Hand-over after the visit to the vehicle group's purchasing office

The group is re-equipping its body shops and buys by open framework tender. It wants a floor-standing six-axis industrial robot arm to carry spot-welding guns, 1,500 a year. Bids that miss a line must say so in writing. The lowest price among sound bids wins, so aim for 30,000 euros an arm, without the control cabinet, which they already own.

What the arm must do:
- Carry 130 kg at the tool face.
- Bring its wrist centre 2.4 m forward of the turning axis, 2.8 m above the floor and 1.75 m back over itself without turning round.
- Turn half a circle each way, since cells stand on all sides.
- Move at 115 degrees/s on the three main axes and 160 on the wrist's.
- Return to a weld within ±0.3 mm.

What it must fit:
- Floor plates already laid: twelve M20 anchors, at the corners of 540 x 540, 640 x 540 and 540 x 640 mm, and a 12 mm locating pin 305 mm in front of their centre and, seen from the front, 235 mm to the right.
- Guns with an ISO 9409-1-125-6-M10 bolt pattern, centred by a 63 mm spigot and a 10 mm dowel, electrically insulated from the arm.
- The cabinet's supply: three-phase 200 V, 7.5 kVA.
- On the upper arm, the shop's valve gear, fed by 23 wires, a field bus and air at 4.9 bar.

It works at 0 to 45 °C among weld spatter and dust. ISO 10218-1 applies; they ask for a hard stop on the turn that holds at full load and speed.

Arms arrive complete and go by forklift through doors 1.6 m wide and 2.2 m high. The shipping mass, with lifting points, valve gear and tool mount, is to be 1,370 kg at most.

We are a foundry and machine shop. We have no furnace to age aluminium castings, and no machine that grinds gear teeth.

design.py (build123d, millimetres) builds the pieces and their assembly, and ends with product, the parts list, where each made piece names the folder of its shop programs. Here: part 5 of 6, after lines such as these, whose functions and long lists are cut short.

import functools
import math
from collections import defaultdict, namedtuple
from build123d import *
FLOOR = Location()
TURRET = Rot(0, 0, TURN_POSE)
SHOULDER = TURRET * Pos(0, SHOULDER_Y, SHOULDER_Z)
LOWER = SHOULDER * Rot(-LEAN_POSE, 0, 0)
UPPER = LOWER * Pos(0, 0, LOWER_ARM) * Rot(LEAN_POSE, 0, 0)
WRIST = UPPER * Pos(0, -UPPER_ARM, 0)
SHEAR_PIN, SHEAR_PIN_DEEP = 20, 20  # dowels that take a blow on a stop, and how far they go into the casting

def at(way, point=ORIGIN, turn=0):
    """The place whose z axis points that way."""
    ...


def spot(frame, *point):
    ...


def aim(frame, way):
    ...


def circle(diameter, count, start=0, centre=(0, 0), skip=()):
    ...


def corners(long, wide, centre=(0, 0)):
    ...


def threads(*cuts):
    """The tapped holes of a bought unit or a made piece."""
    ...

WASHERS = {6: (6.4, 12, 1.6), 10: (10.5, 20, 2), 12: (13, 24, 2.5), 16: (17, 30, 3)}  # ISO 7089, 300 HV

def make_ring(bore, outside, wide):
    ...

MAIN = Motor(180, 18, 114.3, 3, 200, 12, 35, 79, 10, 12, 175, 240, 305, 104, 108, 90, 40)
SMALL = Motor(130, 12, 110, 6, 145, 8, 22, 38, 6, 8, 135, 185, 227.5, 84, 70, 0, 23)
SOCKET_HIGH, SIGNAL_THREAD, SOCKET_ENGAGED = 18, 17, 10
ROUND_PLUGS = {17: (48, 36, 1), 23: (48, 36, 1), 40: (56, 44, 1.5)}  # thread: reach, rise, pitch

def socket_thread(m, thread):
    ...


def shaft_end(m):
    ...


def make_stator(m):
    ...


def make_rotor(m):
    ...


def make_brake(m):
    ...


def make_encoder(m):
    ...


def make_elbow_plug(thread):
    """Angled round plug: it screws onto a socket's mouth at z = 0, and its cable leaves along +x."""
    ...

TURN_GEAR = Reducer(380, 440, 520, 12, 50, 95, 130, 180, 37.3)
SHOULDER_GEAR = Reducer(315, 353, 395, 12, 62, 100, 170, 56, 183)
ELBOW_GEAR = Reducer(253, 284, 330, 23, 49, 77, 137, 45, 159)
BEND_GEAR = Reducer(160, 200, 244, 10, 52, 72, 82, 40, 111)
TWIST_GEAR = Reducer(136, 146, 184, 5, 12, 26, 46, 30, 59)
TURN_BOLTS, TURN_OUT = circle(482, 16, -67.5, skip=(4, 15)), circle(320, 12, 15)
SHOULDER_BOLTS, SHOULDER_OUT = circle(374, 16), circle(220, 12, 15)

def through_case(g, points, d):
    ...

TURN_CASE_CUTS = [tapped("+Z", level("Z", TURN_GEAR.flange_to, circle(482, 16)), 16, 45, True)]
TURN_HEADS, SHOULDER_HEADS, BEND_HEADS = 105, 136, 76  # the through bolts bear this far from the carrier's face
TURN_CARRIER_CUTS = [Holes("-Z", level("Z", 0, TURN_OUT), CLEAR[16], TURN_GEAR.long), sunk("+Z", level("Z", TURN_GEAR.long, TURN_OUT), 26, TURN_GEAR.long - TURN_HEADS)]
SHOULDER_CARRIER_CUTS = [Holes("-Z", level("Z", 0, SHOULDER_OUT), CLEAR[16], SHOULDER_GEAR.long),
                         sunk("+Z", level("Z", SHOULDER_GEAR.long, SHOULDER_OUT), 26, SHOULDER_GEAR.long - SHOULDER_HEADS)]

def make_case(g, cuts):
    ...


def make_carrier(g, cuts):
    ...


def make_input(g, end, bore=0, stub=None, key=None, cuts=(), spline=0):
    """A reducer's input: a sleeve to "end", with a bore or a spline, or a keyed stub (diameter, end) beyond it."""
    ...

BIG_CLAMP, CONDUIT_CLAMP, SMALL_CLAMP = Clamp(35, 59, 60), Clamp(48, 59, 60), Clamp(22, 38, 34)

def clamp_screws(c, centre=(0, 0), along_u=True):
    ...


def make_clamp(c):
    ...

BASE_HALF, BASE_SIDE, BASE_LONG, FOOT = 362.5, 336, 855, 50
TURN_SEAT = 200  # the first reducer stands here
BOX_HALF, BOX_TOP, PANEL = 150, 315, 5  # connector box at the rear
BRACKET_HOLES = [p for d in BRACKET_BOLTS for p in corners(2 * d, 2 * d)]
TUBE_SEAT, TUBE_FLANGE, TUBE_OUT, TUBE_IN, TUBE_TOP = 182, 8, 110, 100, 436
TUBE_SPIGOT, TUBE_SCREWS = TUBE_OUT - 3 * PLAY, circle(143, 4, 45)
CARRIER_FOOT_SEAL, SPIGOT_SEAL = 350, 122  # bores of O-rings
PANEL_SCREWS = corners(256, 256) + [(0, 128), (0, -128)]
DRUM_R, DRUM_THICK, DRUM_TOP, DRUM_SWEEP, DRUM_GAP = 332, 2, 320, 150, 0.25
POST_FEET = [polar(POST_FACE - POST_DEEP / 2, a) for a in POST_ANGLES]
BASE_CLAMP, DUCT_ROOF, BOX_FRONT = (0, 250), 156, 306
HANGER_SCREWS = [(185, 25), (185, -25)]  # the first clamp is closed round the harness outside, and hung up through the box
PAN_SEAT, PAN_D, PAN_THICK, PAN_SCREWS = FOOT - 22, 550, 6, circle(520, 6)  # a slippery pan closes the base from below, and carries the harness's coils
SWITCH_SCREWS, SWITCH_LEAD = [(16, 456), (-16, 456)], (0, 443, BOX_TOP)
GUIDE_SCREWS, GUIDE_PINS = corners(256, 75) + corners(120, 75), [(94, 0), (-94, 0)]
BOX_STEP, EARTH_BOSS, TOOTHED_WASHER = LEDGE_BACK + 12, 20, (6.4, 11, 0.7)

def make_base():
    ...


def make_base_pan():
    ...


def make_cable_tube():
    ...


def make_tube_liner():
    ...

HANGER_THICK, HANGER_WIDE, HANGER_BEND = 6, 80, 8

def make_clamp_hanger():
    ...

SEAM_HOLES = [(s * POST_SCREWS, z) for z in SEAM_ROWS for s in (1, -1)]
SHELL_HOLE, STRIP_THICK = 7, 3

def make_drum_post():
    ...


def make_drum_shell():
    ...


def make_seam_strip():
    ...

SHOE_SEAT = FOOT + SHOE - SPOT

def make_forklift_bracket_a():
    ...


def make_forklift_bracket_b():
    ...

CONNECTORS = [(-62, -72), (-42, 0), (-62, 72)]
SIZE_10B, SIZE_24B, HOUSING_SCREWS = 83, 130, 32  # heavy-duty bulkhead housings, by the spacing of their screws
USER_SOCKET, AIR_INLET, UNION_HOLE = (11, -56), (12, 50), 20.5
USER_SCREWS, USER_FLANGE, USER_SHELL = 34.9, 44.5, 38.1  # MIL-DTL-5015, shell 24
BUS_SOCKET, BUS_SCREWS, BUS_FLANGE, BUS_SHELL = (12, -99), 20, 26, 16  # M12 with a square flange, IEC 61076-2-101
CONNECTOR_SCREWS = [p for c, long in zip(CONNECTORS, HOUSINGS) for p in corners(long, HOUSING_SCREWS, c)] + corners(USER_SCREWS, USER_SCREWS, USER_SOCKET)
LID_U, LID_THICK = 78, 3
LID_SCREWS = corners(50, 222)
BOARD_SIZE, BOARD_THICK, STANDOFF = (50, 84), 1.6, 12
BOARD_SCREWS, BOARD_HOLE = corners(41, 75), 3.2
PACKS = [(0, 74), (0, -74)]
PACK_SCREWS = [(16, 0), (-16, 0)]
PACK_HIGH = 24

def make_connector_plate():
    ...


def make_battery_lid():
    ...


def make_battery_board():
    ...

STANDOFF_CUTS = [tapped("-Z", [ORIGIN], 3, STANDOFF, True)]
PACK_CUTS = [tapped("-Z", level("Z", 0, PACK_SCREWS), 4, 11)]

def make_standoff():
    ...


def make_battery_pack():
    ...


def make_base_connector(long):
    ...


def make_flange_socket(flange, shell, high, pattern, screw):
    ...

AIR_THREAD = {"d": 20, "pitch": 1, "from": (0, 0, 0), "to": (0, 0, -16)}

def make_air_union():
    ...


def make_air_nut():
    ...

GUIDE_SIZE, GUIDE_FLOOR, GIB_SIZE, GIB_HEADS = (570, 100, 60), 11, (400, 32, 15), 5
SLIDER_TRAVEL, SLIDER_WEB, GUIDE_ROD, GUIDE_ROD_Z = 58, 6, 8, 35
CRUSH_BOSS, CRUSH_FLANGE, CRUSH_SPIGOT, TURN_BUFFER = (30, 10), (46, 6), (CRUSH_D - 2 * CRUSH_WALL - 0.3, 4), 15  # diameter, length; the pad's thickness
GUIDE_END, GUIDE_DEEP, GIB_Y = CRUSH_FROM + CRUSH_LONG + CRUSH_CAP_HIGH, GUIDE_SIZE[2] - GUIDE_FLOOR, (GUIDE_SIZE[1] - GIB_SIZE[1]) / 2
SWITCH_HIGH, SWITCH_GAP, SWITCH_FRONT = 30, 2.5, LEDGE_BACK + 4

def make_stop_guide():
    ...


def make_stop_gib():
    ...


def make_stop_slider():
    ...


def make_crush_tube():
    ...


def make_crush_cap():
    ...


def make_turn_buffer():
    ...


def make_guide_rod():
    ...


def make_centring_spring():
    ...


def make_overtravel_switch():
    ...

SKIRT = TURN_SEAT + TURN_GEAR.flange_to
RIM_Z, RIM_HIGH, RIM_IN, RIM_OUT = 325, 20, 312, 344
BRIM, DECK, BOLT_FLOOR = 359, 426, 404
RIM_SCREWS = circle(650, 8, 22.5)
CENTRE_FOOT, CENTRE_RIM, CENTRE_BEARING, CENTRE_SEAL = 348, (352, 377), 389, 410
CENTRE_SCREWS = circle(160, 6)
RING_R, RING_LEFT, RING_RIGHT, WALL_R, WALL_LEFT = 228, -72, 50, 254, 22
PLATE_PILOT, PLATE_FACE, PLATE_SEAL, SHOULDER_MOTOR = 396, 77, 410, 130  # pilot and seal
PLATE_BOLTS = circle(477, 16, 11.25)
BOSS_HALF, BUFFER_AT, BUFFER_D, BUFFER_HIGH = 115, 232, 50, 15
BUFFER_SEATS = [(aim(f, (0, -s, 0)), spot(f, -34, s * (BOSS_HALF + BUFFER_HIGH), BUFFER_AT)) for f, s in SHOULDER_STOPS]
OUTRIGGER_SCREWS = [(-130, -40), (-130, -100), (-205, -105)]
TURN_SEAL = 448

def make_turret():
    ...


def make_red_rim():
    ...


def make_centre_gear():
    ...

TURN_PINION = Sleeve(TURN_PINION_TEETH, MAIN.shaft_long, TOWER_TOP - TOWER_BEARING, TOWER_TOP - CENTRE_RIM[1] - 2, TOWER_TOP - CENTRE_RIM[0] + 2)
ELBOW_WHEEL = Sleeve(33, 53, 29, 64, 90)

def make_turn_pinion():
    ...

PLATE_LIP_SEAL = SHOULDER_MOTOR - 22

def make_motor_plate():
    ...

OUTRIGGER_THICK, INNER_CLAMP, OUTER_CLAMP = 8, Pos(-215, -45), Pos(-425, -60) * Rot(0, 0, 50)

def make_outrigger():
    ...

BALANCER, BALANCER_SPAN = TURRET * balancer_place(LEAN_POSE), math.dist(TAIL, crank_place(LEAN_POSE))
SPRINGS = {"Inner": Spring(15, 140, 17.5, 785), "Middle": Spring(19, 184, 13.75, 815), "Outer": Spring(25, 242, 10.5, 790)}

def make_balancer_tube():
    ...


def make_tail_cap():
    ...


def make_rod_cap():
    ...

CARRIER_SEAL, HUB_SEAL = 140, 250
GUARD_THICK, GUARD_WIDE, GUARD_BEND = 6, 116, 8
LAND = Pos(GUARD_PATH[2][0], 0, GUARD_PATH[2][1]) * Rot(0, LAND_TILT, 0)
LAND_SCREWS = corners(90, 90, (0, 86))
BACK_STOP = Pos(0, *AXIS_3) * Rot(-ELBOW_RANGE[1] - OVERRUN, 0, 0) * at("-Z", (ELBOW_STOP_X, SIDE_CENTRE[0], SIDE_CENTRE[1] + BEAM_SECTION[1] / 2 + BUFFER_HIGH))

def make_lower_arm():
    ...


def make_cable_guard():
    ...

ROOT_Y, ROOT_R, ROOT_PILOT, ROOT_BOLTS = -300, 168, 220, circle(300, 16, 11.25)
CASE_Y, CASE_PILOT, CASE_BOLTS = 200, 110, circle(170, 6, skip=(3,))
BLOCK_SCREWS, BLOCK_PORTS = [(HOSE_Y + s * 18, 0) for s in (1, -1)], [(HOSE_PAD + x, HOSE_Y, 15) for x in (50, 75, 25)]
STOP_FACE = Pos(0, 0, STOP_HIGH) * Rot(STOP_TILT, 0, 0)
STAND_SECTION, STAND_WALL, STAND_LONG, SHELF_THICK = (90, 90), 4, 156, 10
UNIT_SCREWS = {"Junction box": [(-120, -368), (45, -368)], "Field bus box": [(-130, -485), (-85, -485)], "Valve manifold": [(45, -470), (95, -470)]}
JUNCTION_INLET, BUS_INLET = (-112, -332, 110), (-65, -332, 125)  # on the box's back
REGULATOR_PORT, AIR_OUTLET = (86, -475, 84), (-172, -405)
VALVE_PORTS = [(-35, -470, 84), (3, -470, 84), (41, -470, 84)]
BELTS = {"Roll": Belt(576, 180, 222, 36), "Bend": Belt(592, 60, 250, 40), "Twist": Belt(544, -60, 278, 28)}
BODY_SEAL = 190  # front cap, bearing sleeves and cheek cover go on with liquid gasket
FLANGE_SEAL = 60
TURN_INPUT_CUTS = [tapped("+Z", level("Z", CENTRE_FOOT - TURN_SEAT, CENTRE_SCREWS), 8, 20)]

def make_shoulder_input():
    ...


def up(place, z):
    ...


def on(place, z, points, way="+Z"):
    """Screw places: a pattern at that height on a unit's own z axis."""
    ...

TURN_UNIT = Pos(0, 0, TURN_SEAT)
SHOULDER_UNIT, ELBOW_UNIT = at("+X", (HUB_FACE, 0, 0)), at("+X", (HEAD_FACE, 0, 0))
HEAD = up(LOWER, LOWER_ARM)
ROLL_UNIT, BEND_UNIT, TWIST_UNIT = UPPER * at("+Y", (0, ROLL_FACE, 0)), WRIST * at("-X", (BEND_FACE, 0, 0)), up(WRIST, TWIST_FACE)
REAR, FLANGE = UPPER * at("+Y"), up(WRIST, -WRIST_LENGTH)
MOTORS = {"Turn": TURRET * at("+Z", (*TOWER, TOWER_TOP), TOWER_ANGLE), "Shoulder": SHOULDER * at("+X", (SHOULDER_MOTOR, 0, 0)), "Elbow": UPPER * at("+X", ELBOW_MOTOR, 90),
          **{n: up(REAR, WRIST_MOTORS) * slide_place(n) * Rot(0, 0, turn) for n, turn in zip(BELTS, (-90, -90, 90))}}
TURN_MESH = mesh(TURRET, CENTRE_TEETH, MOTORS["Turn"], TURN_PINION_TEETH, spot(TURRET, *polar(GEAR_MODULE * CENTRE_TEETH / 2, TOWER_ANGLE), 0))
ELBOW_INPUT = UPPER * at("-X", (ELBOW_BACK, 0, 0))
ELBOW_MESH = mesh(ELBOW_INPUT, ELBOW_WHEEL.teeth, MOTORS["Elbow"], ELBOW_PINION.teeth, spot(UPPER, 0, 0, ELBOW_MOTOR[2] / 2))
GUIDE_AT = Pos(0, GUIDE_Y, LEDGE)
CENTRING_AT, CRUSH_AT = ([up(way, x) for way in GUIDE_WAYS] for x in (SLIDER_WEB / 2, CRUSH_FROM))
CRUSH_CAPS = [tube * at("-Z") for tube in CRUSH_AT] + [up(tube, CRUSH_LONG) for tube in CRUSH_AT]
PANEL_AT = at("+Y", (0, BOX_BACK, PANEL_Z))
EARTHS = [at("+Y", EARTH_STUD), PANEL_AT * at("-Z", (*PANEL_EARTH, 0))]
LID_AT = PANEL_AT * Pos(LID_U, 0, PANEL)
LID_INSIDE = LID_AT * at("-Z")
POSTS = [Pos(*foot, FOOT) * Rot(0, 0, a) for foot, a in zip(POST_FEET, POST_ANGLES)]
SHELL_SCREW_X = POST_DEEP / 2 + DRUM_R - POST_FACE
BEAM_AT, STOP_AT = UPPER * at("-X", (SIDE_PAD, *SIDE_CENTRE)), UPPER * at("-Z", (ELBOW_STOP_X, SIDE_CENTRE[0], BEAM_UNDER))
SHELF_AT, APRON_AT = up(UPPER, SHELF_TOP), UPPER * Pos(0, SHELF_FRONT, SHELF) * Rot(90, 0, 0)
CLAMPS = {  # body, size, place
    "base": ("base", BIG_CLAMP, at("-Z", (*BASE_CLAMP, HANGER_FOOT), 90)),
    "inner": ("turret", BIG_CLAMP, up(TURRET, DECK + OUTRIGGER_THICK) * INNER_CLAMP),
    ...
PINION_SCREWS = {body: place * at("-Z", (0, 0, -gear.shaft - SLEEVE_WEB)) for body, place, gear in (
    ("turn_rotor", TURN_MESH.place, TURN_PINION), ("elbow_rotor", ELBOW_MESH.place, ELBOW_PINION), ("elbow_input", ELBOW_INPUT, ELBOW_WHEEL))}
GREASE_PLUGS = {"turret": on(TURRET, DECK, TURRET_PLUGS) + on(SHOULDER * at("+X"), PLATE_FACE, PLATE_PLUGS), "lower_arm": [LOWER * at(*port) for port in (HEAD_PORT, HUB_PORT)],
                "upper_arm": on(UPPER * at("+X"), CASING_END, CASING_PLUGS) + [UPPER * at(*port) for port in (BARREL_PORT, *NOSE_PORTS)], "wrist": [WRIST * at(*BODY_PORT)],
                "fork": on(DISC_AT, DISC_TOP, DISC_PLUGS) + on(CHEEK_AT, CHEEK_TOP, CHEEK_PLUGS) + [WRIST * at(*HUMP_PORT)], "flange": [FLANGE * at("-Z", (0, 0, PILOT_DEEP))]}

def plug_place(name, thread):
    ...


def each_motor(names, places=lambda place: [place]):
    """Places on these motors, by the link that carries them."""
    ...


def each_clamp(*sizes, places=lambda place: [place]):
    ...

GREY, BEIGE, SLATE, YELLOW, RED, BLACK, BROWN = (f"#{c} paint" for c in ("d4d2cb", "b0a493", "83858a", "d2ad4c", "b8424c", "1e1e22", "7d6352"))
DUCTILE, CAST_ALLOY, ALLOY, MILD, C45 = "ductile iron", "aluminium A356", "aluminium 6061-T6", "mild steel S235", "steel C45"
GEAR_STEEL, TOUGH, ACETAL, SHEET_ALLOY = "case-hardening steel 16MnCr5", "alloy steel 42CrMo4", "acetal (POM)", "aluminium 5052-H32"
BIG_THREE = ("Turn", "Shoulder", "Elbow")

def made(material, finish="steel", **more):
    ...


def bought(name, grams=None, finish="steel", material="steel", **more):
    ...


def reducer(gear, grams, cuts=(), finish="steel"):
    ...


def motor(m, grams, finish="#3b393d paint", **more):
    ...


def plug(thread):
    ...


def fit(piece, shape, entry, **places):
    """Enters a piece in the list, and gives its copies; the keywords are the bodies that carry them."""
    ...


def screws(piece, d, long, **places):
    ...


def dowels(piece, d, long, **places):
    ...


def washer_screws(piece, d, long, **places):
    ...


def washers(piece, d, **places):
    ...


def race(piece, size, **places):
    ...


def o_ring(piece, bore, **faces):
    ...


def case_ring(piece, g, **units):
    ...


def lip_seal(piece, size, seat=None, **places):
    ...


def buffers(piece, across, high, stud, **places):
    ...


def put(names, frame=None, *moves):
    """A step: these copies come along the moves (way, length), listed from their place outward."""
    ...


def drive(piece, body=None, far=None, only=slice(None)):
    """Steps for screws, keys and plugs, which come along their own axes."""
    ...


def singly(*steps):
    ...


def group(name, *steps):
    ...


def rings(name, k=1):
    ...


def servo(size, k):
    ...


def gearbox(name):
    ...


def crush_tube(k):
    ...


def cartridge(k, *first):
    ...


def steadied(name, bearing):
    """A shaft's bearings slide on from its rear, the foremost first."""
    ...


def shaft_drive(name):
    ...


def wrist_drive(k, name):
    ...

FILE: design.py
def order():
    return [
        put("Base"), put(["Spigot O ring-1", "Base O ring"], FLOOR, "+Z", 150), put("Cable tube", FLOOR, "+Z", 200), *drive("Cable tube screw"), put("Tube liner", FLOOR, "+Z", 300),
        put(gearbox("Turn"), FLOOR, "+Z", 260), *drive("Turn carrier screw"), put("Centre gear", FLOOR, "+Z", 120), *drive("Centre gear screw"),
        put(rings("Centre bearing"), FLOOR, "+Z", 70),
        *drive("Drain plug"), put("Drum post", FLOOR, "+Z", 400), *drive("Drum post screw"),
        put("Drum shell-1", FLOOR, "+Z", 400), put("Drum shell-2", FLOOR, "+Z", 400), put("Seam strip", FLOOR, "-Y", 60), *drive("Drum screw"),
        group("turn stop", put("Stop guide"),
              group("stop slider", put("Stop slider"), put("Centring spring-1", FLOOR, "+X", 50), put("Centring spring-2", FLOOR, "-X", 50)), put("@stop slider", FLOOR, "+Z", 80),
              *[step for k in (1, 2) for step in crush_tube(k)], put("Guide rod", FLOOR, "+X", 600)),
        put("Stop guide dowel", FLOOR, "+Z", 120), put("@turn stop", FLOOR, "+Z", 220), put("Stop gib", FLOOR, "+X", 500), *drive("Stop guide screw"),
        *drive("Earth washer-1", far=90), *drive("Earth screw-1", far=90), put("Overtravel switch", FLOOR, "+Z", 140), *drive("Switch screw"),
        group("turret", put("Turret"), put("Centre lip seal", TURRET, "-Z", 150), put("Turret O ring", TURRET, "-Z", 20), put("Red rim", TURRET, "-Z", 70), *drive("Rim screw"),
              *drive("Stop buffer", "turret", 40)),
        put("@turret", TURRET, "+Z", 200), *singly(*drive("Turret screw", far=150)),
        put("Outrigger", TURRET, "+Z", 60), *drive("Outrigger screw"), put("Harness clamp-2", TURRET, "+Z", 60), *drive("Harness clamp screw", "turret", only=slice(0, 2)),
        group("shoulder reducer", put(gearbox("Shoulder")), put("Shoulder case O ring", TURRET, "+X", 180)),
        put("@shoulder reducer", TURRET, "-X", 420), *drive("Shoulder case screw"),
        group("lower arm", put("Lower arm"), put(["Carrier O ring-1", "Hub O ring-1"], LOWER, "+X", 90), put("Crank pin", LOWER, "-X", 60), *drive("Stop buffer", "lower arm", 40)),
        put("@lower arm", TURRET, "-X", 400), *drive("Shoulder carrier screw"),
        put("Motor plate O ring", TURRET, "+X", 80, "-Y", 500),
        group("motor plate", put("Motor plate"), put("Shoulder lip seal", TURRET, "+X", 100)),
        put("@motor plate", TURRET, "+X", 85, "-Y", 560), *drive("Motor plate screw"),
        put(servo("Main", 2), TURRET, "+X", 160), *drive("Main motor screw", only=slice(4, 8)),
        group("turn drive", put(servo("Main", 1)), group("turn pinion", put("Turn pinion"), put(rings("Pinion bearing", 1), TURRET, "+Z", 110)),
              put("@turn pinion", TURRET, "-Z", 90), *drive("Pinion screw-1", far=230)),
        put("Spigot O ring-2", TURRET, "+Z", 400), put("@turn drive", TURRET, "+Z", 300), *drive("Main motor screw", only=slice(0, 4)),
        put("Conduit clamp-1", TURRET, "+Z", 5, "-X", 200), *drive("Harness clamp screw", "turret", only=slice(2, 4)),
        # Piston and eye are screwed on with thread locker. A press shuts the springs in, and the jack screws hold them until both pins are fast
        group("balancer", put("Balancer rod"), put("Balancer piston", BALANCER, "-Z", 40), *[put(f"{n} spring", BALANCER, "+Z", 600) for n in SPRINGS],
              group("rod cap", put("Rod cap"), put("Rod bush", BALANCER, "-Z", 60)), put("@rod cap", BALANCER, "+Z", 160),
              put("Balancer tube", BALANCER, "-Z", 560), group("tail cap", put("Tail cap"), put(rings("Tail bearing"), BALANCER, "-X", 130)),
              put("@tail cap", BALANCER, "-Z", 30), *drive("Balancer screw"),
              group("rod eye", put("Rod eye"), put(rings("Crank bearing", 1), BALANCER, "+X", 40), put("Crank lip seal", BALANCER, "+X", 40),
                    put("Crank spacer", BALANCER, "-X", 40), put(rings("Crank bearing", 2), BALANCER, "-X", 40)),
              put("@rod eye", BALANCER, "+Z", 60), *drive("Grease nipple", far=20)),
        put("Tail pin", TURRET, "-X", 80), put("@balancer", TURRET, "-X", 300), put("Tail washer", TURRET, "-X", 120), *drive("Tail screw"),
        put("Crank washer", TURRET, "-X", 60), *drive("Crank screw"), put("Eye cover", TURRET, "-X", 60), *drive("Eye cover screw"), *drive("Jack plug"),
        group("elbow",
              group("elbow reducer", put(gearbox("Elbow")), group("elbow gear", put("Elbow gear"), put(rings("Pinion bearing", 2), UPPER, "-X", 40)),
                    put("@elbow gear", UPPER, "+X", 70), *drive("Pinion screw-3"), put("Elbow case O ring", UPPER, "+X", 160)),
              put("Elbow casing"), put(rings("Nose bearing"), UPPER, "-X", 170), put("Roll lip seal-2", UPPER, "-Y", 170),
              put("@elbow reducer", UPPER, "-X", 230), *drive("Elbow case screw"),
              group("elbow drive", put(servo("Main", 3)), put("Elbow pinion", UPPER, "-X", 90), *drive("Pinion screw-2", far=150)),
              put("Spigot O ring-3", UPPER, "+X", 100), put("@elbow drive", UPPER, "+X", 260), *drive("Main motor screw", only=slice(8, 12))),
        put("@elbow", UPPER, "+X", 200), *drive("Elbow carrier screw", far=220),
        *drive("Dowel-1", far=30), put("Hub O ring-2", UPPER, "-Y", 30), put("Upper arm", UPPER, "-Y", 60), *singly(*drive("Upper arm screw")),
        put("Roll lip seal-3", UPPER, "-Y", 130),
        put("Nose O ring", UPPER, "-Y", 30), put(gearbox("Roll"), UPPER, "-Y", 90), *drive("Roll case screw"),
        *drive("Dowel-2", far=30), put("Spigot O ring-4", UPPER, "+Y", 60),
        group("belt case", put("Belt case"), put("Roll lip seal-1", UPPER, "-Y", 30)), put("@belt case", UPPER, "+Y", 80), *drive("Belt case screw"),
        group("wrist shafts", put("Roll shaft"), put(rings("Roll shaft bearing"), UPPER, "+Y", 60),
              group("bend shaft", put("Bend shaft"), *steadied("Bend", "Tube bearing"),
                    group("twist shaft", put("Twist shaft"), *steadied("Twist", "Shaft bearing")), put("@twist shaft", UPPER, "+Y", 1630), put("Bend nose seal", UPPER, "-Y", 150)),
              put("@bend shaft", UPPER, "+Y", 1630), put("Roll nose seal", UPPER, "-Y", 500)),
        put("@wrist shafts", UPPER, "+Y", 1650), put("Bearing retainer", UPPER, "+Y", 120), *drive("Retainer screw", far=120),
        *[step for n in BELTS for step in shaft_drive(n)],
        group("wrist", put("Wrist body"),
              group("bend pinion", put("Bend mitre pinion"), put("Pinion shim", WRIST, "+Y", 60), put(rings("Bend bearing", 1), WRIST, "+Y", 60), put(rings("Bend bearing", 2), WRIST, "+Y", 60)),
              put("@bend pinion", WRIST, "-Y", 240), *drive("Bearing stop screw"),
              group("front cap", put("Front cap"), group("twist pinion", put("Twist mitre pinion"), *[put(part, WRIST, "-Y", 40) for part in (rings("Twist bearing", 1), "Twist spacer", rings("Twist bearing", 2))]),
                    put("@twist pinion", WRIST, "+Y", 30)),
              put("Cap shim", WRIST, "-Y", 100), put("@front cap", WRIST, "-Y", 130), *drive("Front cap screw"),
              put("Carrier O ring-2", WRIST, "-X", 80), put("Wrist O ring", WRIST, "+Y", 30), put("Wrist fork", WRIST, "-Z", 320),
              group("bend reducer", put(gearbox("Bend")), put("Bend shim", WRIST, "+X", 50), put("Bend mitre gear", WRIST, "+X", 50), put("Bend case O ring", WRIST, "+X", 100)),
              put("@bend reducer", WRIST, "-X", 130), put("Sleeve shim", WRIST, "+X", 80),
              cartridge(1, put(rings("Fork bearing"), WRIST, "+X", 30)), put("@cross shaft 1", WRIST, "+X", 130), cartridge(2), put("@cross shaft 2", WRIST, "+X", 130), *drive("Sleeve screw"),
              *drive("Bend carrier screw"), *drive("Bend case screw"),  # tightened once the fork bearing has centred the fork, and before its compound sets
              put("Disc cover O ring", WRIST, "-X", 50), put("Disc cover", WRIST, "-X", 50), *drive("Disc cover screw"),
              put("Upper spur gear", WRIST, "+X", 40), put("Lower spur gear", WRIST, "+X", 40), put("End washer", WRIST, "+X", 40), *drive("Cross shaft screw"),
              put("Cheek cover", WRIST, "+X", 50), *drive("Cheek cover screw"),
              group("twist reducer", put(gearbox("Twist")), put("Twist shim", WRIST, "+Z", 40), put("Twist mitre gear-3", WRIST, "+Z", 40), put("Twist case O ring", WRIST, "+Z", 60)),
              put("@twist reducer", WRIST, "-Z", 90), *drive("Twist case screw"), put("Dust plate", WRIST, "-Z", 30), *drive("Dust plate screw"), put("Dowel-4", WRIST, "-Z", 30),
              group("tool flange", put("Tool flange"), put("Flange O ring", WRIST, "+Z", 20)), put("@tool flange", WRIST, "-Z", 30), *drive("Tool flange screw"), *drive("Breather", far=90)),
        *drive("Dowel-7", far=30), put("@wrist", WRIST, "-Y", 430), *singly(*drive("Wrist screw", far=45)),  # the pulleys are turned by hand until the splines enter
        *drive("Cover dowel", far=30), group("belt cover", put("Belt cover"), put(rings("Cover bearing"), UPPER, "-Y", 20)), put("@belt cover", UPPER, "+Y", 30), *drive("Belt cover screw"),
        put("Tension lug", UPPER, "+Y", 30), *drive("Tension lug screw"), *[step for k, name in enumerate(BELTS) for step in wrist_drive(k + 1, name)],
        *drive("Window cover", far=30), *drive("Window cover screw"),
        group("cable guard", put("Cable guard"), put(["Harness clamp-3", "Conduit clamp-2"], LOWER, "+X", 150), *drive("Harness clamp screw", "lower arm")),
        put("@cable guard", LOWER, "-X", 150), *drive("Cable guard screw"),
        group("cable beam", put("Beam foot"), put("Cable beam", UPPER, "-X", 30), put("Cable arm", UPPER, "+Y", 40), put("Stop block", UPPER, "-Z", 30), put("Rod lug", UPPER, "+Z", 30),
              put("Beam nut", UPPER, "-Y", 30), *drive("Stop buffer", "upper arm", 30), put("Hose rod", UPPER, "-X", 30), *drive("Hose rod screw"),
              *drive("Harness clamp", "upper arm", 60), *drive("Harness clamp screw", "upper arm")),
        *drive("Beam dowel", far=40), put("@cable beam", UPPER, "-X", 400), *[put(f"Cable beam screw-{k}", UPPER, "-X", 55, way, 30, "-X", 200) for k, way in ((1, "+Z"), (4, "-Z"))],
        *drive("Cable beam screw", far=250, only=slice(1, 3)), *singly(*drive("Branch clamp", far=50), *drive("Branch clamp screw")),
        group("valve shelf", put("Valve shelf"), *[put(name, UPPER, "+Z", 180) for name in UNIT_SCREWS], *drive("Valve unit screw"), put("Tie plate", UPPER, "-Y", 20), *drive("Tie plate screw"),
              put("Air union-2", UPPER, "+Z", 60), put("Air union nut-2", UPPER, "-Z", 30)),
        put("Coupling block", UPPER, "+X", 60), *drive("Coupling block screw"),
        put("Valve stand", UPPER, "+Z", 100), put("@valve shelf", UPPER, "+Z", 150), *drive("Valve shelf screw"),
        # The motors' plugs come with the harness
        *drive("Main power plug", far=14), *drive("Wrist power plug", far=14), *drive("Encoder plug", far=14),
        *singly(*[step for body in GREASE_PLUGS for step in drive("Grease plug", body.replace("_", " "), 150 if body == "fork" else 20)]),
        group("base clamp", put("Clamp hanger"), put("Harness clamp-1", FLOOR, "-Z", 30), *drive("Harness clamp screw", "base")),
        put("@base clamp", FLOOR, "+Y", 280), *drive("Clamp hanger screw", far=200), put("Base pan", FLOOR, "-Z", 40), *drive("Base pan screw"),
        group("connector plate", put("Connector plate"), put(["Base connector", "Power connector"], FLOOR, "+Y", 40), put("User socket", FLOOR, "+Y", 60), *drive("Connector screw"),
              put("Bus socket", FLOOR, "+Y", 60), *drive("Bus socket screw"), *drive("Earth washer-2", far=20), *drive("Earth screw-2"),
              put("Air union-1", FLOOR, "+Y", 60), put("Air union nut-1", FLOOR, "-Y", 30)),
        put("@connector plate", FLOOR, "+Y", 50), *drive("Connector plate screw"),
        group("battery lid", put("Battery lid"), put("Battery pack", FLOOR, "-Y", 30), *drive("Battery pack screw"), put("Standoff", FLOOR, "-Y", 40),
              put("Battery board", FLOOR, "-Y", 30), *drive("Board screw")),
        put("@battery lid", FLOOR, "+Y", 70), *drive("Battery lid screw"),
        *drive("Dowel-3", far=30), put("Tool adapter", WRIST, "-Z", 30), *drive("Adapter screw"),
        group("adapter ring", put("Adapter ring"), *drive("Dowel-5", far=30), *drive("Dowel-6", far=30)), put("@adapter ring", WRIST, "-Z", 30),
        group("insulating plate", put("Insulating plate"), put("Tool insert", WRIST, "+Z", 40), put("Limiter", WRIST, "-Z", 30)),
        put("@insulating plate", WRIST, "-Z", 30), *drive("Insulating plate screw"),
        *singly(put("Forklift bracket A", FLOOR, "+Z", 40), put("Forklift bracket B", FLOOR, "+Z", 40), put("Bracket washer", FLOOR, "+Z", 20), *drive("Forklift bracket screw")),
    ]


# ---------------------------------------------------------------- wiring
# The cabinet feeds these rails through the base's three connectors. Its stop button, gate switch and the overtravel input drop
# the contactors of the motor rail and the brake rail; the brakes close by spring.
#   motor rail   six amplifiers, 3 x 200 V  connector 2: turn, shoulder, elbow; 30 A each holding at full reach, 84 A for a second; 10 mm2
#                                           (size 24 B: five modules of three 40 A contacts, 1 to 9 the phases and 10 to 14 the earths;
#                                           one module of six 16 A contacts, 16 to 21, for the brakes)
#                                           connector 3: roll, bend, twist; 6 A each over a work cycle, 28 A for a second; 1.5 mm2
#   brake rail   six outputs, 24 V, 5 A     a pair beside each motor's phases, 1 A or 0.5 A; 0.5 mm2
#   sensor rail  5 V, 1 A                   connector 1: a screened cable to each encoder, 0.1 A, with its serial pair
#   safety rail  24 V, 0.1 A                connector 1: overtravel switch, 20 mA; its make output is pin 4 of its M12 socket, IEC 60947-5-2
#   backup rail  two packs, 3.6 V           battery board, fused at 0.1 A: a pair to each encoder, 0.1 mA
#   user wires   the user's 24 V            user socket to junction box: 23 wires, 60 A in all; valve driver and valves hang on the box
#   field bus    the cabinet's bus card     bus socket to junction box: a screened cable with a data pair and a 24 V pair, pinned as DeviceNet
#   earth        the cabinet's bar          a wire to each motor, and from connector 2 one each to screws of their own in base and connector plate
def socket_end(copy, place, point, by, way="+Z", **more):
    return {"on": copy, "by": by, "at": spot(place, *point), "out": aim(place, way), **more}


def led(frame, *points):
    return [spot(frame, *p) for p in points]


def breakout(frame, point, way):
    return {"at": spot(frame, *point), "along": aim(frame, way)}


def covered(cover, *via):
    return {"via": list(via), "cover": cover}


def main_ends():
    ends = {f"bc{k + 1}": socket_end("Connector plate-1", PANEL_AT, (*c, PANEL - 14), f"heavy-duty {poles}", "-Z", drawn=drawn, keyed="coding pins", amps=amps, mm2=mm2, fitted_in_place=True)
            for k, (c, drawn, poles, amps, mm2) in enumerate(zip(CONNECTORS, ("Base connector-1", "Power connector-1", "Base connector-2"), (42, 21, 18), (10, 40, 16), (2.5, 10, 4)))}
    for k, name in enumerate(MOTORS):
        size, m = ("Wrist", SMALL) if name in BELTS else ("Main", MAIN)
        for end, part, thread, drawn in (("power", "brake", m.power, f"{size} power plug-{k % 3 + 1}"), ("encoder", "encoder", SIGNAL_THREAD, f"Encoder plug-{k + 1}")):
            reach, rise, _ = ROUND_PLUGS[thread]
            ends[f"{name.lower()}_{end}"] = socket_end(f"{size} motor {part}-{k % 3 + 1}", plug_place(name, thread), (reach, 0, rise), f"M{thread} 6", "+X",
                                                       drawn=drawn, keyed="insert turned for each axis", fitted_in_place=True)
    return {**ends,
            "user": socket_end("Connector plate-1", PANEL_AT, (*USER_SOCKET, PANEL - 14), "M40 24", "-Z", drawn="User socket-1"),
            "air": socket_end("Air union-1", PANEL_AT, (*AIR_INLET, PANEL - 20), "fitting", "-Z"),
            "switch": socket_end("Overtravel switch-1", FLOOR, SWITCH_LEAD, "M12 4", "-Z"),
            "earth": socket_end("Earth screw-1", EARTHS[0], (0, 0, TOOTHED_WASHER[2]), "ring M6", "-X", row=aim(EARTHS[0], "+Z")),
            "plate_earth": socket_end("Earth screw-2", EARTHS[1], (0, 0, TOOTHED_WASHER[2]), "ring M6", "-X", row=aim(EARTHS[1], "+Z")),
            "bus": socket_end("Connector plate-1", PANEL_AT, (*BUS_SOCKET, PANEL - 14), "M12 5", "-Z", drawn="Bus socket-1"),
            "bus_inlet": socket_end("Junction box-1", SHELF_AT, BUS_INLET, "M12 5", "+Y"),
            "backup1": {"board": "Battery board-1", "ref": "J5", "keyed": "lead length"}, "backup2": {"board": "Battery board-1", "ref": "J6", "keyed": "lead length"},
            "junction": socket_end("Junction box-1", SHELF_AT, JUNCTION_INLET, "M40 24", "+Y", exit=aim(SHELF_AT, (-1, 0, -1)), fitted_in_place=True),
            "outlet": socket_end("Air union-2", SHELF_AT, (*AIR_OUTLET, -20), "fitting", "-Z")}


def main_wires():
    wires = [[f"USER{n}", f"user.{n}", f"junction.{n}", "0.75 mm2 grey flex", 2.6] for n in range(1, 24)]
    wires += [["PE", f"bc2.{pin}", f"{end}.1", "10 mm2 green-yellow flex 600 V", 0] for pin, end in ((13, "earth"), (14, "plate_earth"))]
    for k, name in enumerate(MOTORS):
        size, amps, brake_amps = ("1.5 mm2", 6, 0.5) if name in BELTS else ("10 mm2", 30, 1)
        cores = [(f"{phase}{k + 1}", f"{size} {colour} flex 600 V", amps) for phase, colour in zip("UVW", ("red", "white", "black"))]
        cores += [("PE", f"{size} green-yellow flex 600 V", 0), *[(f"BRAKE{k + 1}{pole}", "0.5 mm2 yellow flex", brake_amps) for pole in "+-"]]
        pins = range(6 * k - 17, 6 * k - 11) if name in BELTS else (3 * k + 1, 3 * k + 2, 3 * k + 3, 10 + k, 16 + 2 * k, 17 + 2 * k)
        wires += [[net, f"bc{k // 3 + 2}.{pins[n]}", f"{name.lower()}_power.{n + 1}", *wire] for n, (net, *wire) in enumerate(cores)]
        wires += [[net, f"backup{k // 3 + 1}.{2 * (k % 3) + pin + 1}", f"{name.lower()}_encoder.{pin + 5}", f"AWG26 {colour} flex", 0.001]
                  for pin, (net, colour) in enumerate((("BAT_" + "AB"[k // 3], "orange"), ("GND", "blue")))]
    return wires


def main_cables():
    encoder = (("5V_", "red", 0.1), ("0V_", "black", 0.1), ("DATA+", "blue", 0.02), ("DATA-", "white", 0.02))
    switch = (("+24V", 1, "brown"), ("OVERTRAVEL", 4, "black"), ("0V", 3, "blue"))
    bus = (("BUS_SCREEN", "grey", 0), ("BUS_24V", "red", 0.5), ("BUS_0V", "black", 0.5), ("CAN_H", "white", 0.05), ("CAN_L", "blue", 0.05))
    return [*[{"kind": "4x0.14 screened twisted pair robot cable", "d": 4.4, "from": "bc1", "to": f"{name.lower()}_encoder",
               "cores": [[f"{net}{k + 1}", str(4 * k + pin + 1), str(pin + 1), *core] for pin, (net, *core) in enumerate(encoder)]} for k, name in enumerate(MOTORS)],
            {"kind": "3x0.25 cable", "d": 4, "from": "bc1", "to": "switch", "cores": [[net, str(25 + n), str(pin), colour, 0.02] for n, (net, pin, colour) in enumerate(switch)]},
            {"kind": "5x0.34 screened twisted pair robot cable", "d": 6, "from": "bus", "to": "bus_inlet", "cores": [[net, str(n + 1), str(n + 1), *core] for n, (net, *core) in enumerate(bus)]},
            {"kind": "black PU hose 12x8", "d": 12, "from": "air", "to": "outlet"}]


def main_holds():
    holds = {}
    for size, piece in ((BIG_CLAMP, "Harness clamp"), (CONDUIT_CLAMP, "Conduit clamp"), (SMALL_CLAMP, "Branch clamp")):
        places = [(name, place) for name, (_, kind, place) in CLAMPS.items() if kind == size]
        holds |= {name: {"by": f"{piece}-{k + 1}", **breakout(place, (0, 0, size.high / 2), "+X")} for k, (name, place) in enumerate(places)}
    return {**holds, "beam": {"tie": "Cable arm-1", **breakout(UPPER, (-370, -352, 10), "+X")},
            "tower": breakout(TURRET, (290, -65, 540), "+Z"), "shelf": breakout(UPPER, (-205, -300, 150), (0.4, 0.3, 1)),
            "crown": breakout(UPPER, (-20, -60, 180), "+Y"), "tail": breakout(UPPER, (205, 360, 0), (-0.2, 0, -1))}


def main_runs():
    grey = "grey sleeve"
    return [
        *[covered("ties", end, long, "base") for end, long in (("bc1", 290), ("bc2", 280), ("bc3", 290), ("user", 290))], ["air", 285, "base"], ["bus", 310, "base"],
        ["earth", 175, "bc2"], ["plate_earth", 150, "bc2"],
        ["switch", 255, (-45, 420, 190), (-80, 415, 130), "bc1"], covered("ties", "backup1", 315, (50, 390, 185), "base"), covered("ties", "backup2", 315, (-50, 390, 185), "base"),
        # The wires lie loose, each bundle in half a coil round axis 1 that glides on the pan, so that the turn twists them by 140 degrees a metre at most.
        ["base", 1220, (-40, 150, 100), (-135, 60, 85), (-140, -60, 80), (-70, -125, 75), (-20, -70, 85), (-15, -10, 190), *led(TURRET, (-10, -5, 430), (-50, -20, 520), (-130, -42, 490)), "inner"],
        ["base", 1180, (40, 150, 100), (135, 60, 80), (140, -60, 70), (75, -120, 70), (25, -65, 85), (20, 10, 190), *led(TURRET, (15, 5, 430), (40, -30, 495), (100, -65, 465)), "deck"],
        covered(grey, "deck", 165, "tower"),
        covered(grey, "tower", 510, *led(TURRET, (300, 60, 600), (230, 200, 630)), "turn_power"),
        covered("grey conduit 12", "tower", 360, *led(TURRET, (305, 20, 680)), "turn_encoder"),
        covered("grey conduit 16", "tower", 445, *led(TURRET, (325, -90, 780)), "shoulder_power"),
        covered("grey conduit 12", "tower", 235, "shoulder_encoder"),
        covered(grey, "inner", 220, "outer"),
        covered("grey conduit 36", "outer", 650, *led(TURRET, (-475, -160, 475), (-475, -280, 540), (-475, -320, 670), (-472, -250, 775)), "foot"),
        covered("sleeve", "foot", 572, *led(LOWER, (-435, 0, 290), (-368, 0, 370), (-385, 0, 540), (-462, 0, 628)), "head"),
        covered("spiral", "head", 860, *led(LOWER, (-495, 40, 880), (-499, 30, 1080), (-499, -80, 1130)), "elbow"),
        covered("sleeve", "elbow", 230, *led(UPPER, (-470, -320, 10)), "beam"),
        covered("sleeve", "beam", 280, *led(UPPER, (-240, -340, 30)), "shelf"),
        ["beam", 340, *led(UPPER, (-250, -352, 55), (-190, -385, 130)), "outlet"],
        covered("sleeve", "shelf", 215, "junction"), ["shelf", 300, "bus_inlet"],
        covered("sleeve", "shelf", 300, *led(UPPER, (-140, -275, 215), (-50, -245, 185)), "casing"),
        covered("sleeve", "casing", 118, "crown"),
        covered("sleeve", "crown", 490, *led(UPPER, (90, -10, 170), (250, -110, 90)), "elbow_power"),
        covered("sleeve", "crown", 475, *led(UPPER, (90, 60, 160), (230, 90, 70)), "elbow_encoder"),
        covered("sleeve", "crown", 322, "case"),
        *[covered("sleeve", "case", 198, end) for end in ("bend_power", "twist_power")],
        *[covered("sleeve", "case", 285, *led(UPPER, (x, 430, 185)), end) for x, end in ((105, "bend_encoder"), (-105, "twist_encoder"))],
        covered("sleeve", "case", 365, *led(UPPER, (60, 345, 188), (160, 360, 155)), "tail"),
        covered("sleeve", "tail", 215, *led(UPPER, (150, 362, -105)), "roll_power"),
        covered("sleeve", "tail", 305, *led(UPPER, (160, 380, -140), (110, 440, -182)), "roll_encoder"),
    ]


def lead(name, first, second, via, **content):
    """A harness of one run."""
    return {"name": name, "ends": {"a": first, "b": second}, "runs": [["a", *via, "b"]], **content}


def single(kind, d, **more):
    return [{"kind": kind, "d": d, "from": "a", "to": "b", **more}]


def harnesses():
    packs = [lead(f"Pack {k + 1} lead", socket_end(f"Battery pack-{k + 1}", LID_INSIDE, (-8, side * 64.5, PACK_HIGH - 0.5), "lead"), {"board": "Battery board-1", "ref": f"J{2 * k + 1}"},
                  [60], after="Board screw-8", wires=[[f"PACK{2 * k + 1}", "a.1", "b.1", "AWG26 red", 0.001], ["GND", "a.2", "b.2", "AWG26 black", 0.001]]) for k, side in enumerate((1, -1))]
    tool_hoses = (("black", VALVE_PORTS[0], "+Z", 635, [(5, -475, 400), (80, -505, 370), (190, -575, 240)]),
                  ("blue", VALVE_PORTS[2], "+Z", 530, [(85, -490, 365), (170, -565, 290), (225, -585, 170)]),
                  ("clear", (VALVE_PORTS[1][0], -530, 42), "-Y", 450, [(50, -575, 255), (150, -585, 225), (185, -590, 130)]))
    hoses = [lead(f"Tool hose {k + 1}", socket_end("Valve manifold-1", SHELF_AT, port, "fitting", out), socket_end("Coupling block-1", UPPER, BLOCK_PORTS[k], "fitting"),
                  [long, *led(UPPER, *way)], cables=single(f"{colour} PU hose 10x6.5", 10)) for k, (colour, port, out, long, way) in enumerate(tool_hoses)]
    return [{"name": "Arm", "after": "Clamp hanger screw-2", "ends": main_ends(), "holds": main_holds(), "runs": main_runs(), "wires": main_wires(), "cables": main_cables()}, *packs, *hoses,
            lead("Supply hose", socket_end("Air union-2", SHELF_AT, (*AIR_OUTLET, 20), "fitting"), socket_end("Valve manifold-1", SHELF_AT, REGULATOR_PORT, "fitting"),
                 [410, *led(UPPER, (-150, -428, 360), (-70, -445, 395), (40, -465, 380))], cables=single("blue PU hose 12x8", 12)),
            lead("Bus lead", socket_end("Junction box-1", SHELF_AT, (-125, -390, 40), "lead", "-Y"), socket_end("Field bus box-1", SHELF_AT, (-125, -440, 40), "lead", "+Y"), [50],
                 cables=single("5x0.34 screened bus cable", 6, amps=0.5)),
            lead("Valve lead", socket_end("Field bus box-1", SHELF_AT, (-90, -450, 72), "lead"), socket_end("Valve manifold-1", SHELF_AT, (-35, -440, 84), "lead"), [95],
                 cables=single("4x0.25 cable", 4.5, amps=0.3))]


if __name__ == "__main__":
    assembly = Compound(children=[
        *fit("Base", make_base(), made("cast iron", BEIGE), base=FLOOR),  # Base
        *fit("Cable tube", make_cable_tube(), made(C45), base=up(FLOOR, TUBE_SEAT)),  # Cable tube
        *screws("Cable tube screw", 6, 16, base=on(FLOOR, TUBE_SEAT + TUBE_FLANGE, TUBE_SCREWS)),  # Cable tube screw
        *fit("Tube liner", make_tube_liner(), made(ACETAL, "black plastic"), base=up(FLOOR, TUBE_TOP)),  # Tube liner
        *fit("Drum post", make_drum_post(), made(MILD, "zinc steel"), base=POSTS),  # Drum post
        *screws("Drum post screw", 10, 40, base=on(FLOOR, 25, POST_FEET, "-Z")),  # Drum post screw
        *fit("Drum shell", make_drum_shell(), made("steel DC01", SLATE), base=[at("+Z", (0, 0, FOOT), DRUM_GAP - 90), at("-Z", (0, 0, DRUM_TOP), DRUM_GAP + 90)]),  # Drum shell
        *fit("Seam strip", make_seam_strip(), made(MILD, BLACK), base=Pos(0, -DRUM_R, FOOT) * Rot(90, 0, 0)),  # Seam strip
        *screws("Drum screw", 5, 12, base=[p for k, post in enumerate(POSTS) for p in on(post * at("+X"), SHELL_SCREW_X + STRIP_THICK * (k == 0), SEAM_HOLES)]),  # Drum screw
        *fit("Forklift bracket A", make_forklift_bracket_a(), made("cast steel", YELLOW), base=[Rot(0, 0, a) for a in (0, 180)]),  # Forklift bracket A

        *fit("Forklift bracket B", make_forklift_bracket_b(), made("cast steel", YELLOW), base=[Rot(0, 0, a) for a in (0, 180)]),  # Forklift bracket B
        *washers("Bracket washer", 16, base=on(FLOOR, SHOE_SEAT, BRACKET_HOLES)),  # Bracket washer
        *screws("Forklift bracket screw", 16, 65, base=on(FLOOR, SHOE_SEAT + WASHERS[16][2], BRACKET_HOLES)),  # Forklift bracket screw
        *fit("Base pan", make_base_pan(), made(ACETAL, "black plastic"), base=up(FLOOR, PAN_SEAT - PAN_THICK)),  # Base pan
        *washer_screws("Base pan screw", 6, 16, base=on(FLOOR, PAN_SEAT - PAN_THICK, PAN_SCREWS, "-Z")),  # Base pan screw
        *fit("Clamp hanger", make_clamp_hanger(), made(MILD, "zinc steel"), base=FLOOR),  # Clamp hanger
        *screws("Clamp hanger screw", 6, 14, base=on(at("+Y"), BOX_FRONT + HANGER_THICK, HANGER_SCREWS)),  # Clamp hanger screw
        *fit("Connector plate", make_connector_plate(), made(MILD, "zinc steel"), base=PANEL_AT),  # Connector plate
        *screws("Connector plate screw", 6, 16, base=on(PANEL_AT, PANEL, PANEL_SCREWS)),  # Connector plate screw
        *fit("Base connector", make_base_connector(SIZE_10B), bought("heavy-duty bulkhead connector, size 10 B, keyed, with lever; one insert of 42 x 10 A, one of 18 x 16 A", 180, "grey paint", "aluminium"), base=on(PANEL_AT, PANEL, CONNECTORS[::2])),  # Base connector
        *fit("Power connector", make_base_connector(SIZE_24B), bought("heavy-duty bulkhead connector, size 24 B, keyed, with lever; modules of 15 x 40 A and 6 x 16 A", 380, "grey paint", "aluminium"), base=on(PANEL_AT, PANEL, CONNECTORS[1:2])),  # Power connector
        *fit("User socket", make_flange_socket(USER_FLANGE, USER_SHELL, 22, USER_SCREWS, 4), bought("round flange socket MIL-DTL-5015 24-28, 24 poles", 80, "zinc", "zinc"), base=on(PANEL_AT, PANEL, [USER_SOCKET])),  # User socket
        *screws("Connector screw", 4, 8, base=on(PANEL_AT, PANEL + 4, CONNECTOR_SCREWS)),  # Connector screw
        *fit("Bus socket", make_flange_socket(BUS_FLANGE, BUS_SHELL, 18, BUS_SCREWS, 3), bought("screened flange socket M12, 5 poles, A-coded", 25, "zinc", "zinc"), base=on(PANEL_AT, PANEL, [BUS_SOCKET])),  # Bus socket
        *screws("Bus socket screw", 3, 8, base=on(PANEL_AT, PANEL + 4, corners(BUS_SCREWS, BUS_SCREWS, BUS_SOCKET))),  # Bus socket screw
        *fit("Air union", make_air_union(), bought("bulkhead push-in union for 12 mm hose", 60, "brass", "brass", threads=[{"male": True, **AIR_THREAD}]), base=on(PANEL_AT, PANEL, [AIR_INLET]), upper_arm=on(SHELF_AT, 0, [AIR_OUTLET])),  # Air union
        *fit("Air union nut", make_air_nut(), bought("bulkhead nut M20 x 1", 10, "brass", "brass", threads=[{**AIR_THREAD, "male": False, "to": (0, 0, 6)}]), base=on(PANEL_AT, 0, [AIR_INLET], "-Z"), upper_arm=on(SHELF_AT, -SHELF_THICK, [AIR_OUTLET], "-Z")),  # Air union nut
        *fit("Battery lid", make_battery_lid(), made(MILD, "zinc steel"), base=LID_AT),  # Battery lid
        *screws("Battery lid screw", 4, 8, base=on(LID_AT, LID_THICK, LID_SCREWS)),  # Battery lid screw
        *fit("Battery pack", make_battery_pack(), bought("lithium primary battery pack 3.6 V 4 Ah in a holder, with lead", 55, "blue plastic", "ABS", threads=threads(*PACK_CUTS)), base=on(LID_INSIDE, 0, PACKS)),  # Battery pack
        *screws("Battery pack screw", 4, 12, base=on(LID_AT, LID_THICK, [(u + a, v + b) for u, v in PACKS for a, b in PACK_SCREWS])),  # Battery pack screw
        *fit("Standoff", make_standoff(), bought("hexagon standoff M3 x 12, tapped through", 2, "brass", "brass", threads=threads(*STANDOFF_CUTS)), base=on(LID_INSIDE, 0, BOARD_SCREWS)),  # Standoff
        *fit("Battery board", make_battery_board(), made("FR4", "green plastic"), base=up(LID_INSIDE, STANDOFF)),  # Battery board
        *screws("Board screw", 3, 8, base=on(LID_AT, LID_THICK, BOARD_SCREWS) + on(LID_INSIDE, STANDOFF + BOARD_THICK, BOARD_SCREWS)),  # Board screw
        *fit("Stop guide", make_stop_guide(), made(C45, "blackened steel"), base=GUIDE_AT),  # Stop guide
        *dowels("Stop guide dowel", SHEAR_PIN, 30, base=on(GUIDE_AT, -SHEAR_PIN_DEEP, GUIDE_PINS)),  # Stop guide dowel
        *fit("Stop gib", make_stop_gib(), made(C45, "blackened steel"), base=[GUIDE_AT * Rot(0, 0, a) * Pos(0, GIB_Y, GUIDE_SIZE[2]) for a in (0, 180)]),  # Stop gib
        *fit("Stop slider", make_stop_slider(), made(C45, "blackened steel"), stop_slider=up(GUIDE_AT, GUIDE_FLOOR)),  # Stop slider
        *fit("Crush tube", make_crush_tube(), made("structural steel S355", "zinc steel"), base=CRUSH_AT),  # Crush tube
        *fit("Crush cap", make_crush_cap(), made(C45, "blackened steel"), base=CRUSH_CAPS),  # Crush cap
        *fit("Turn buffer", make_turn_buffer(), made("rubber", "black rubber"), base=[up(cap, CRUSH_FLANGE[1]) for cap in CRUSH_CAPS[:2]]),  # Turn buffer
        *fit("Guide rod", make_guide_rod(), made("stainless steel 304"), base=GUIDE_AT * at("+X", (0, 0, GUIDE_ROD_Z))),  # Guide rod
        *fit("Centring spring", make_centring_spring(), made("spring steel", "zinc steel"), base=CENTRING_AT),  # Centring spring
        *screws("Stop guide screw", 12, 80, base=on(GUIDE_AT, GUIDE_SIZE[2] + GIB_HEADS, GUIDE_SCREWS)),  # Stop guide screw
        *fit("Earth washer", make_ring(*TOOTHED_WASHER), bought("toothed lock washer DIN 6798 A 6.4", None, "zinc steel"), base=EARTHS),  # Earth washer
        *screws("Earth screw", 6, 10, base=[up(stud, TOOTHED_WASHER[2]) for stud in EARTHS]),  # Earth screw
        *fit("Overtravel switch", make_overtravel_switch(), bought("inductive overtravel switch 24 V, range 8 mm, closed while it sees metal, with socket M12", 120, "black plastic", "PBT-GF30"), base=up(FLOOR, BOX_TOP)),  # Overtravel switch
        *screws("Switch screw", 5, 40, base=on(FLOOR, BOX_TOP + SWITCH_HIGH, SWITCH_SCREWS)),  # Switch screw

        *fit("Turn reducer carrier", make_carrier(TURN_GEAR, TURN_CARRIER_CUTS), reducer(TURN_GEAR, 88000), base=TURN_UNIT),  # Turn reducer carrier
        *fit("Turn reducer case", make_case(TURN_GEAR, TURN_CASE_CUTS), reducer(TURN_GEAR, 58000, TURN_CASE_CUTS), turret=TURRET * TURN_UNIT),  # Turn reducer case
        *fit("Turn reducer input", make_input(TURN_GEAR, CENTRE_FOOT - TURN_SEAT, 116, cuts=TURN_INPUT_CUTS), reducer(TURN_GEAR, 6000, TURN_INPUT_CUTS), turn_input=TURRET * TURN_UNIT),  # Turn reducer input
        *screws("Turn carrier screw", 16, 130, base=on(TURN_UNIT, TURN_HEADS, TURN_OUT)),  # Turn carrier screw
        *fit("Centre gear", make_centre_gear(), made(GEAR_STEEL), turn_input=TURRET),  # Centre gear
        *screws("Centre gear screw", 8, 45, turn_input=on(TURRET, CENTRE_RIM[1], CENTRE_SCREWS)),  # Centre gear screw
        *race("Centre bearing inner ring", "6826", turn_input=up(TURRET, CENTRE_BEARING)),  # Centre bearing inner ring
        *race("Centre bearing outer ring", "6826", turret=up(TURRET, CENTRE_BEARING)),  # Centre bearing outer ring
        *lip_seal("Centre lip seal", (TUBE_OUT, 130, 12), turret=TURRET * at("-Z", (0, 0, CENTRE_SEAL + 12))),  # Centre lip seal
        *fit("Turret", make_turret(), made(DUCTILE, GREY), turret=TURRET),  # Turret
        *o_ring("Turret O ring", TURN_SEAL, turret=[TURRET * at("-Z", (0, 0, SKIRT))]),  # Turret O ring
        *screws("Turret screw", 16, 140, turret=on(TURRET, BOLT_FLOOR, TURN_BOLTS)),  # Turret screw
        *fit("Red rim", make_red_rim(), made(SHEET_ALLOY, RED), turret=up(TURRET, RIM_Z)),  # Red rim
        *screws("Rim screw", 6, 30, turret=on(TURRET, BRIM, RIM_SCREWS)),  # Rim screw
        *buffers("Stop buffer", BUFFER_D, BUFFER_HIGH, 8, turret=[TURRET * at(*seat) for seat in BUFFER_SEATS], lower_arm=LOWER * BACK_STOP, upper_arm=STOP_AT * STOP_FACE),  # Stop buffer
        *fit("Turn pinion", make_turn_pinion(), made(GEAR_STEEL), turn_rotor=TURN_MESH.place),  # Turn pinion
        *race("Pinion bearing inner ring", "6211", turn_rotor=up(TURN_MESH.place, -TURN_PINION.shoulder), elbow_input=up(ELBOW_INPUT, -ELBOW_WHEEL.shoulder)),  # Pinion bearing inner ring
        *race("Pinion bearing outer ring", "6211", turret=up(TURN_MESH.place, -TURN_PINION.shoulder), upper_arm=up(ELBOW_INPUT, -ELBOW_WHEEL.shoulder)),  # Pinion bearing outer ring
        *screws("Pinion screw", 12, 40, **PINION_SCREWS),  # Pinion screw
        *fit("Main motor stator", make_stator(MAIN), motor(MAIN, 16500), **each_motor(BIG_THREE)),  # Main motor stator
        *fit("Main motor rotor", make_rotor(MAIN), motor(MAIN, 7000, "steel", threads=threads(shaft_end(MAIN))), turn_rotor=TURN_MESH.place, shoulder_rotor=MOTORS["Shoulder"], elbow_rotor=ELBOW_MESH.place),  # Main motor rotor
        *fit("Main motor brake", make_brake(MAIN), motor(MAIN, 5500, threads=socket_thread(MAIN, MAIN.power)), **each_motor(BIG_THREE)),  # Main motor brake
        *fit("Main motor encoder", make_encoder(MAIN), motor(MAIN, 600, threads=socket_thread(MAIN, SIGNAL_THREAD)), **each_motor(BIG_THREE)),  # Main motor encoder
        *screws("Main motor screw", 12, 40, **each_motor(BIG_THREE, lambda p: on(p, MAIN.flange, circle(MAIN.bolts, 4, 45)))),  # Main motor screw
        *fit("Main power plug", make_elbow_plug(MAIN.power), plug(MAIN.power), **each_motor(BIG_THREE, MAIN.power)),  # Main power plug
        *fit("Wrist power plug", make_elbow_plug(SMALL.power), plug(SMALL.power), **each_motor(BELTS, SMALL.power)),  # Wrist power plug
        *fit("Encoder plug", make_elbow_plug(SIGNAL_THREAD), plug(SIGNAL_THREAD), **each_motor(MOTORS, SIGNAL_THREAD)),  # Encoder plug
        *fit("Outrigger", make_outrigger(), made(MILD, SLATE), turret=up(TURRET, DECK)),  # Outrigger
        *screws("Outrigger screw", 8, 20, turret=on(TURRET, DECK + OUTRIGGER_THICK, OUTRIGGER_SCREWS)),  # Outrigger screw
        *fit("Harness clamp", make_clamp(BIG_CLAMP), bought(f"split cable clamp DIN 3015, bore {BIG_CLAMP.bore}", 80, "grey plastic", "PA6"), **each_clamp(BIG_CLAMP)),  # Harness clamp
        *fit("Conduit clamp", make_clamp(CONDUIT_CLAMP), bought(f"split cable clamp DIN 3015, bore {CONDUIT_CLAMP.bore}", 70, "grey plastic", "PA6"), **each_clamp(CONDUIT_CLAMP)),  # Conduit clamp
        *screws("Harness clamp screw", 6, 65, **each_clamp(BIG_CLAMP, CONDUIT_CLAMP, places=lambda p: on(p, BIG_CLAMP.high, clamp_screws(BIG_CLAMP)))),  # Harness clamp screw
        *fit("Branch clamp", make_clamp(SMALL_CLAMP), bought(f"split cable clamp DIN 3015, bore {SMALL_CLAMP.bore}", 45, "grey plastic", "PA6"), **each_clamp(SMALL_CLAMP)),  # Branch clamp
        *screws("Branch clamp screw", 6, 50, **each_clamp(SMALL_CLAMP, places=lambda p: on(p, SMALL_CLAMP.high, clamp_screws(SMALL_CLAMP)))),  # Branch clamp screw

        *fit("Shoulder reducer case", make_case(SHOULDER_GEAR, [through_case(SHOULDER_GEAR, SHOULDER_BOLTS, 12)]), reducer(SHOULDER_GEAR, 31000), turret=SHOULDER * SHOULDER_UNIT),  # Shoulder reducer case
        *fit("Shoulder reducer carrier", make_carrier(SHOULDER_GEAR, SHOULDER_CARRIER_CUTS), reducer(SHOULDER_GEAR, 69000), lower_arm=LOWER * SHOULDER_UNIT),  # Shoulder reducer carrier
        *fit("Shoulder reducer input", make_shoulder_input(), reducer(SHOULDER_GEAR, 2000), shoulder_rotor=SHOULDER * SHOULDER_UNIT),  # Shoulder reducer input
        *screws("Shoulder case screw", 12, 60, turret=on(SHOULDER * SHOULDER_UNIT, SHOULDER_GEAR.flange_from, SHOULDER_BOLTS, "-Z")),  # Shoulder case screw
        *screws("Shoulder carrier screw", 16, 160, lower_arm=on(LOWER * SHOULDER_UNIT, SHOULDER_HEADS, SHOULDER_OUT)),  # Shoulder carrier screw
        *fit("Motor plate", make_motor_plate(), made(CAST_ALLOY, GREY), turret=SHOULDER),  # Motor plate
        *screws("Motor plate screw", 10, 35, turret=on(SHOULDER * at("+X"), PLATE_FACE - 7, PLATE_BOLTS)),  # Motor plate screw
        *o_ring("Motor plate O ring", PLATE_SEAL, turret=[SHOULDER * at("+X", (RING_RIGHT, 0, 0))]),  # Motor plate O ring
        *lip_seal("Shoulder lip seal", (SHOULDER_GEAR.input, 80, 8), turret=SHOULDER * at("-X", (PLATE_LIP_SEAL + 8, 0, 0))),  # Shoulder lip seal
        *fit("Lower arm", make_lower_arm(), made(DUCTILE, GREY), lower_arm=LOWER),  # Lower arm
        *o_ring("Carrier O ring", CARRIER_SEAL, lower_arm=[HEAD * ELBOW_UNIT], wrist=[BEND_UNIT]),  # Carrier O ring
        *o_ring("Hub O ring", HUB_SEAL, lower_arm=[LOWER * SHOULDER_UNIT], upper_arm=[UPPER * at("-Y", (0, ROOT_Y, 0))]),  # Hub O ring
        *o_ring("Spigot O ring", SPIGOT_SEAL, base=[up(FLOOR, TUBE_SEAT)], turret=[MOTORS["Turn"]], upper_arm=[MOTORS["Elbow"], up(REAR, CASE_Y)]),  # Spigot O ring
        *o_ring("Base O ring", CARRIER_FOOT_SEAL, base=[TURN_UNIT]),  # Base O ring
        *o_ring("Wrist O ring", BODY_SEAL, wrist=[ROLL_UNIT]),  # Wrist O ring
        *o_ring("Flange O ring", FLANGE_SEAL, flange=[TWIST_UNIT]),  # Flange O ring
        *case_ring("Shoulder case O ring", SHOULDER_GEAR, turret=SHOULDER * SHOULDER_UNIT),  # Shoulder case O ring
        *case_ring("Elbow case O ring", ELBOW_GEAR, upper_arm=UPPER * ELBOW_UNIT),  # Elbow case O ring
        *case_ring("Bend case O ring", BEND_GEAR, fork=BEND_UNIT),  # Bend case O ring
        *case_ring("Twist case O ring", TWIST_GEAR, fork=TWIST_UNIT),  # Twist case O ring
        *fit("Cable guard", make_cable_guard(), made(MILD, BLACK), lower_arm=LOWER),  # Cable guard
        *screws("Cable guard screw", 8, 16, lower_arm=on(LOWER * LAND * at("+X"), -GUARD_THICK, LAND_SCREWS, "-Z")),  # Cable guard screw

        *fit("Balancer tube", make_balancer_tube(), made("structural steel S355", GREY), balancer=BALANCER),  # Balancer tube
        *fit("Tail cap", make_tail_cap(), made(DUCTILE, GREY), balancer=BALANCER),  # Tail cap
        *fit("Rod cap", make_rod_cap(), made(DUCTILE, GREY), balancer=BALANCER),  # Rod cap
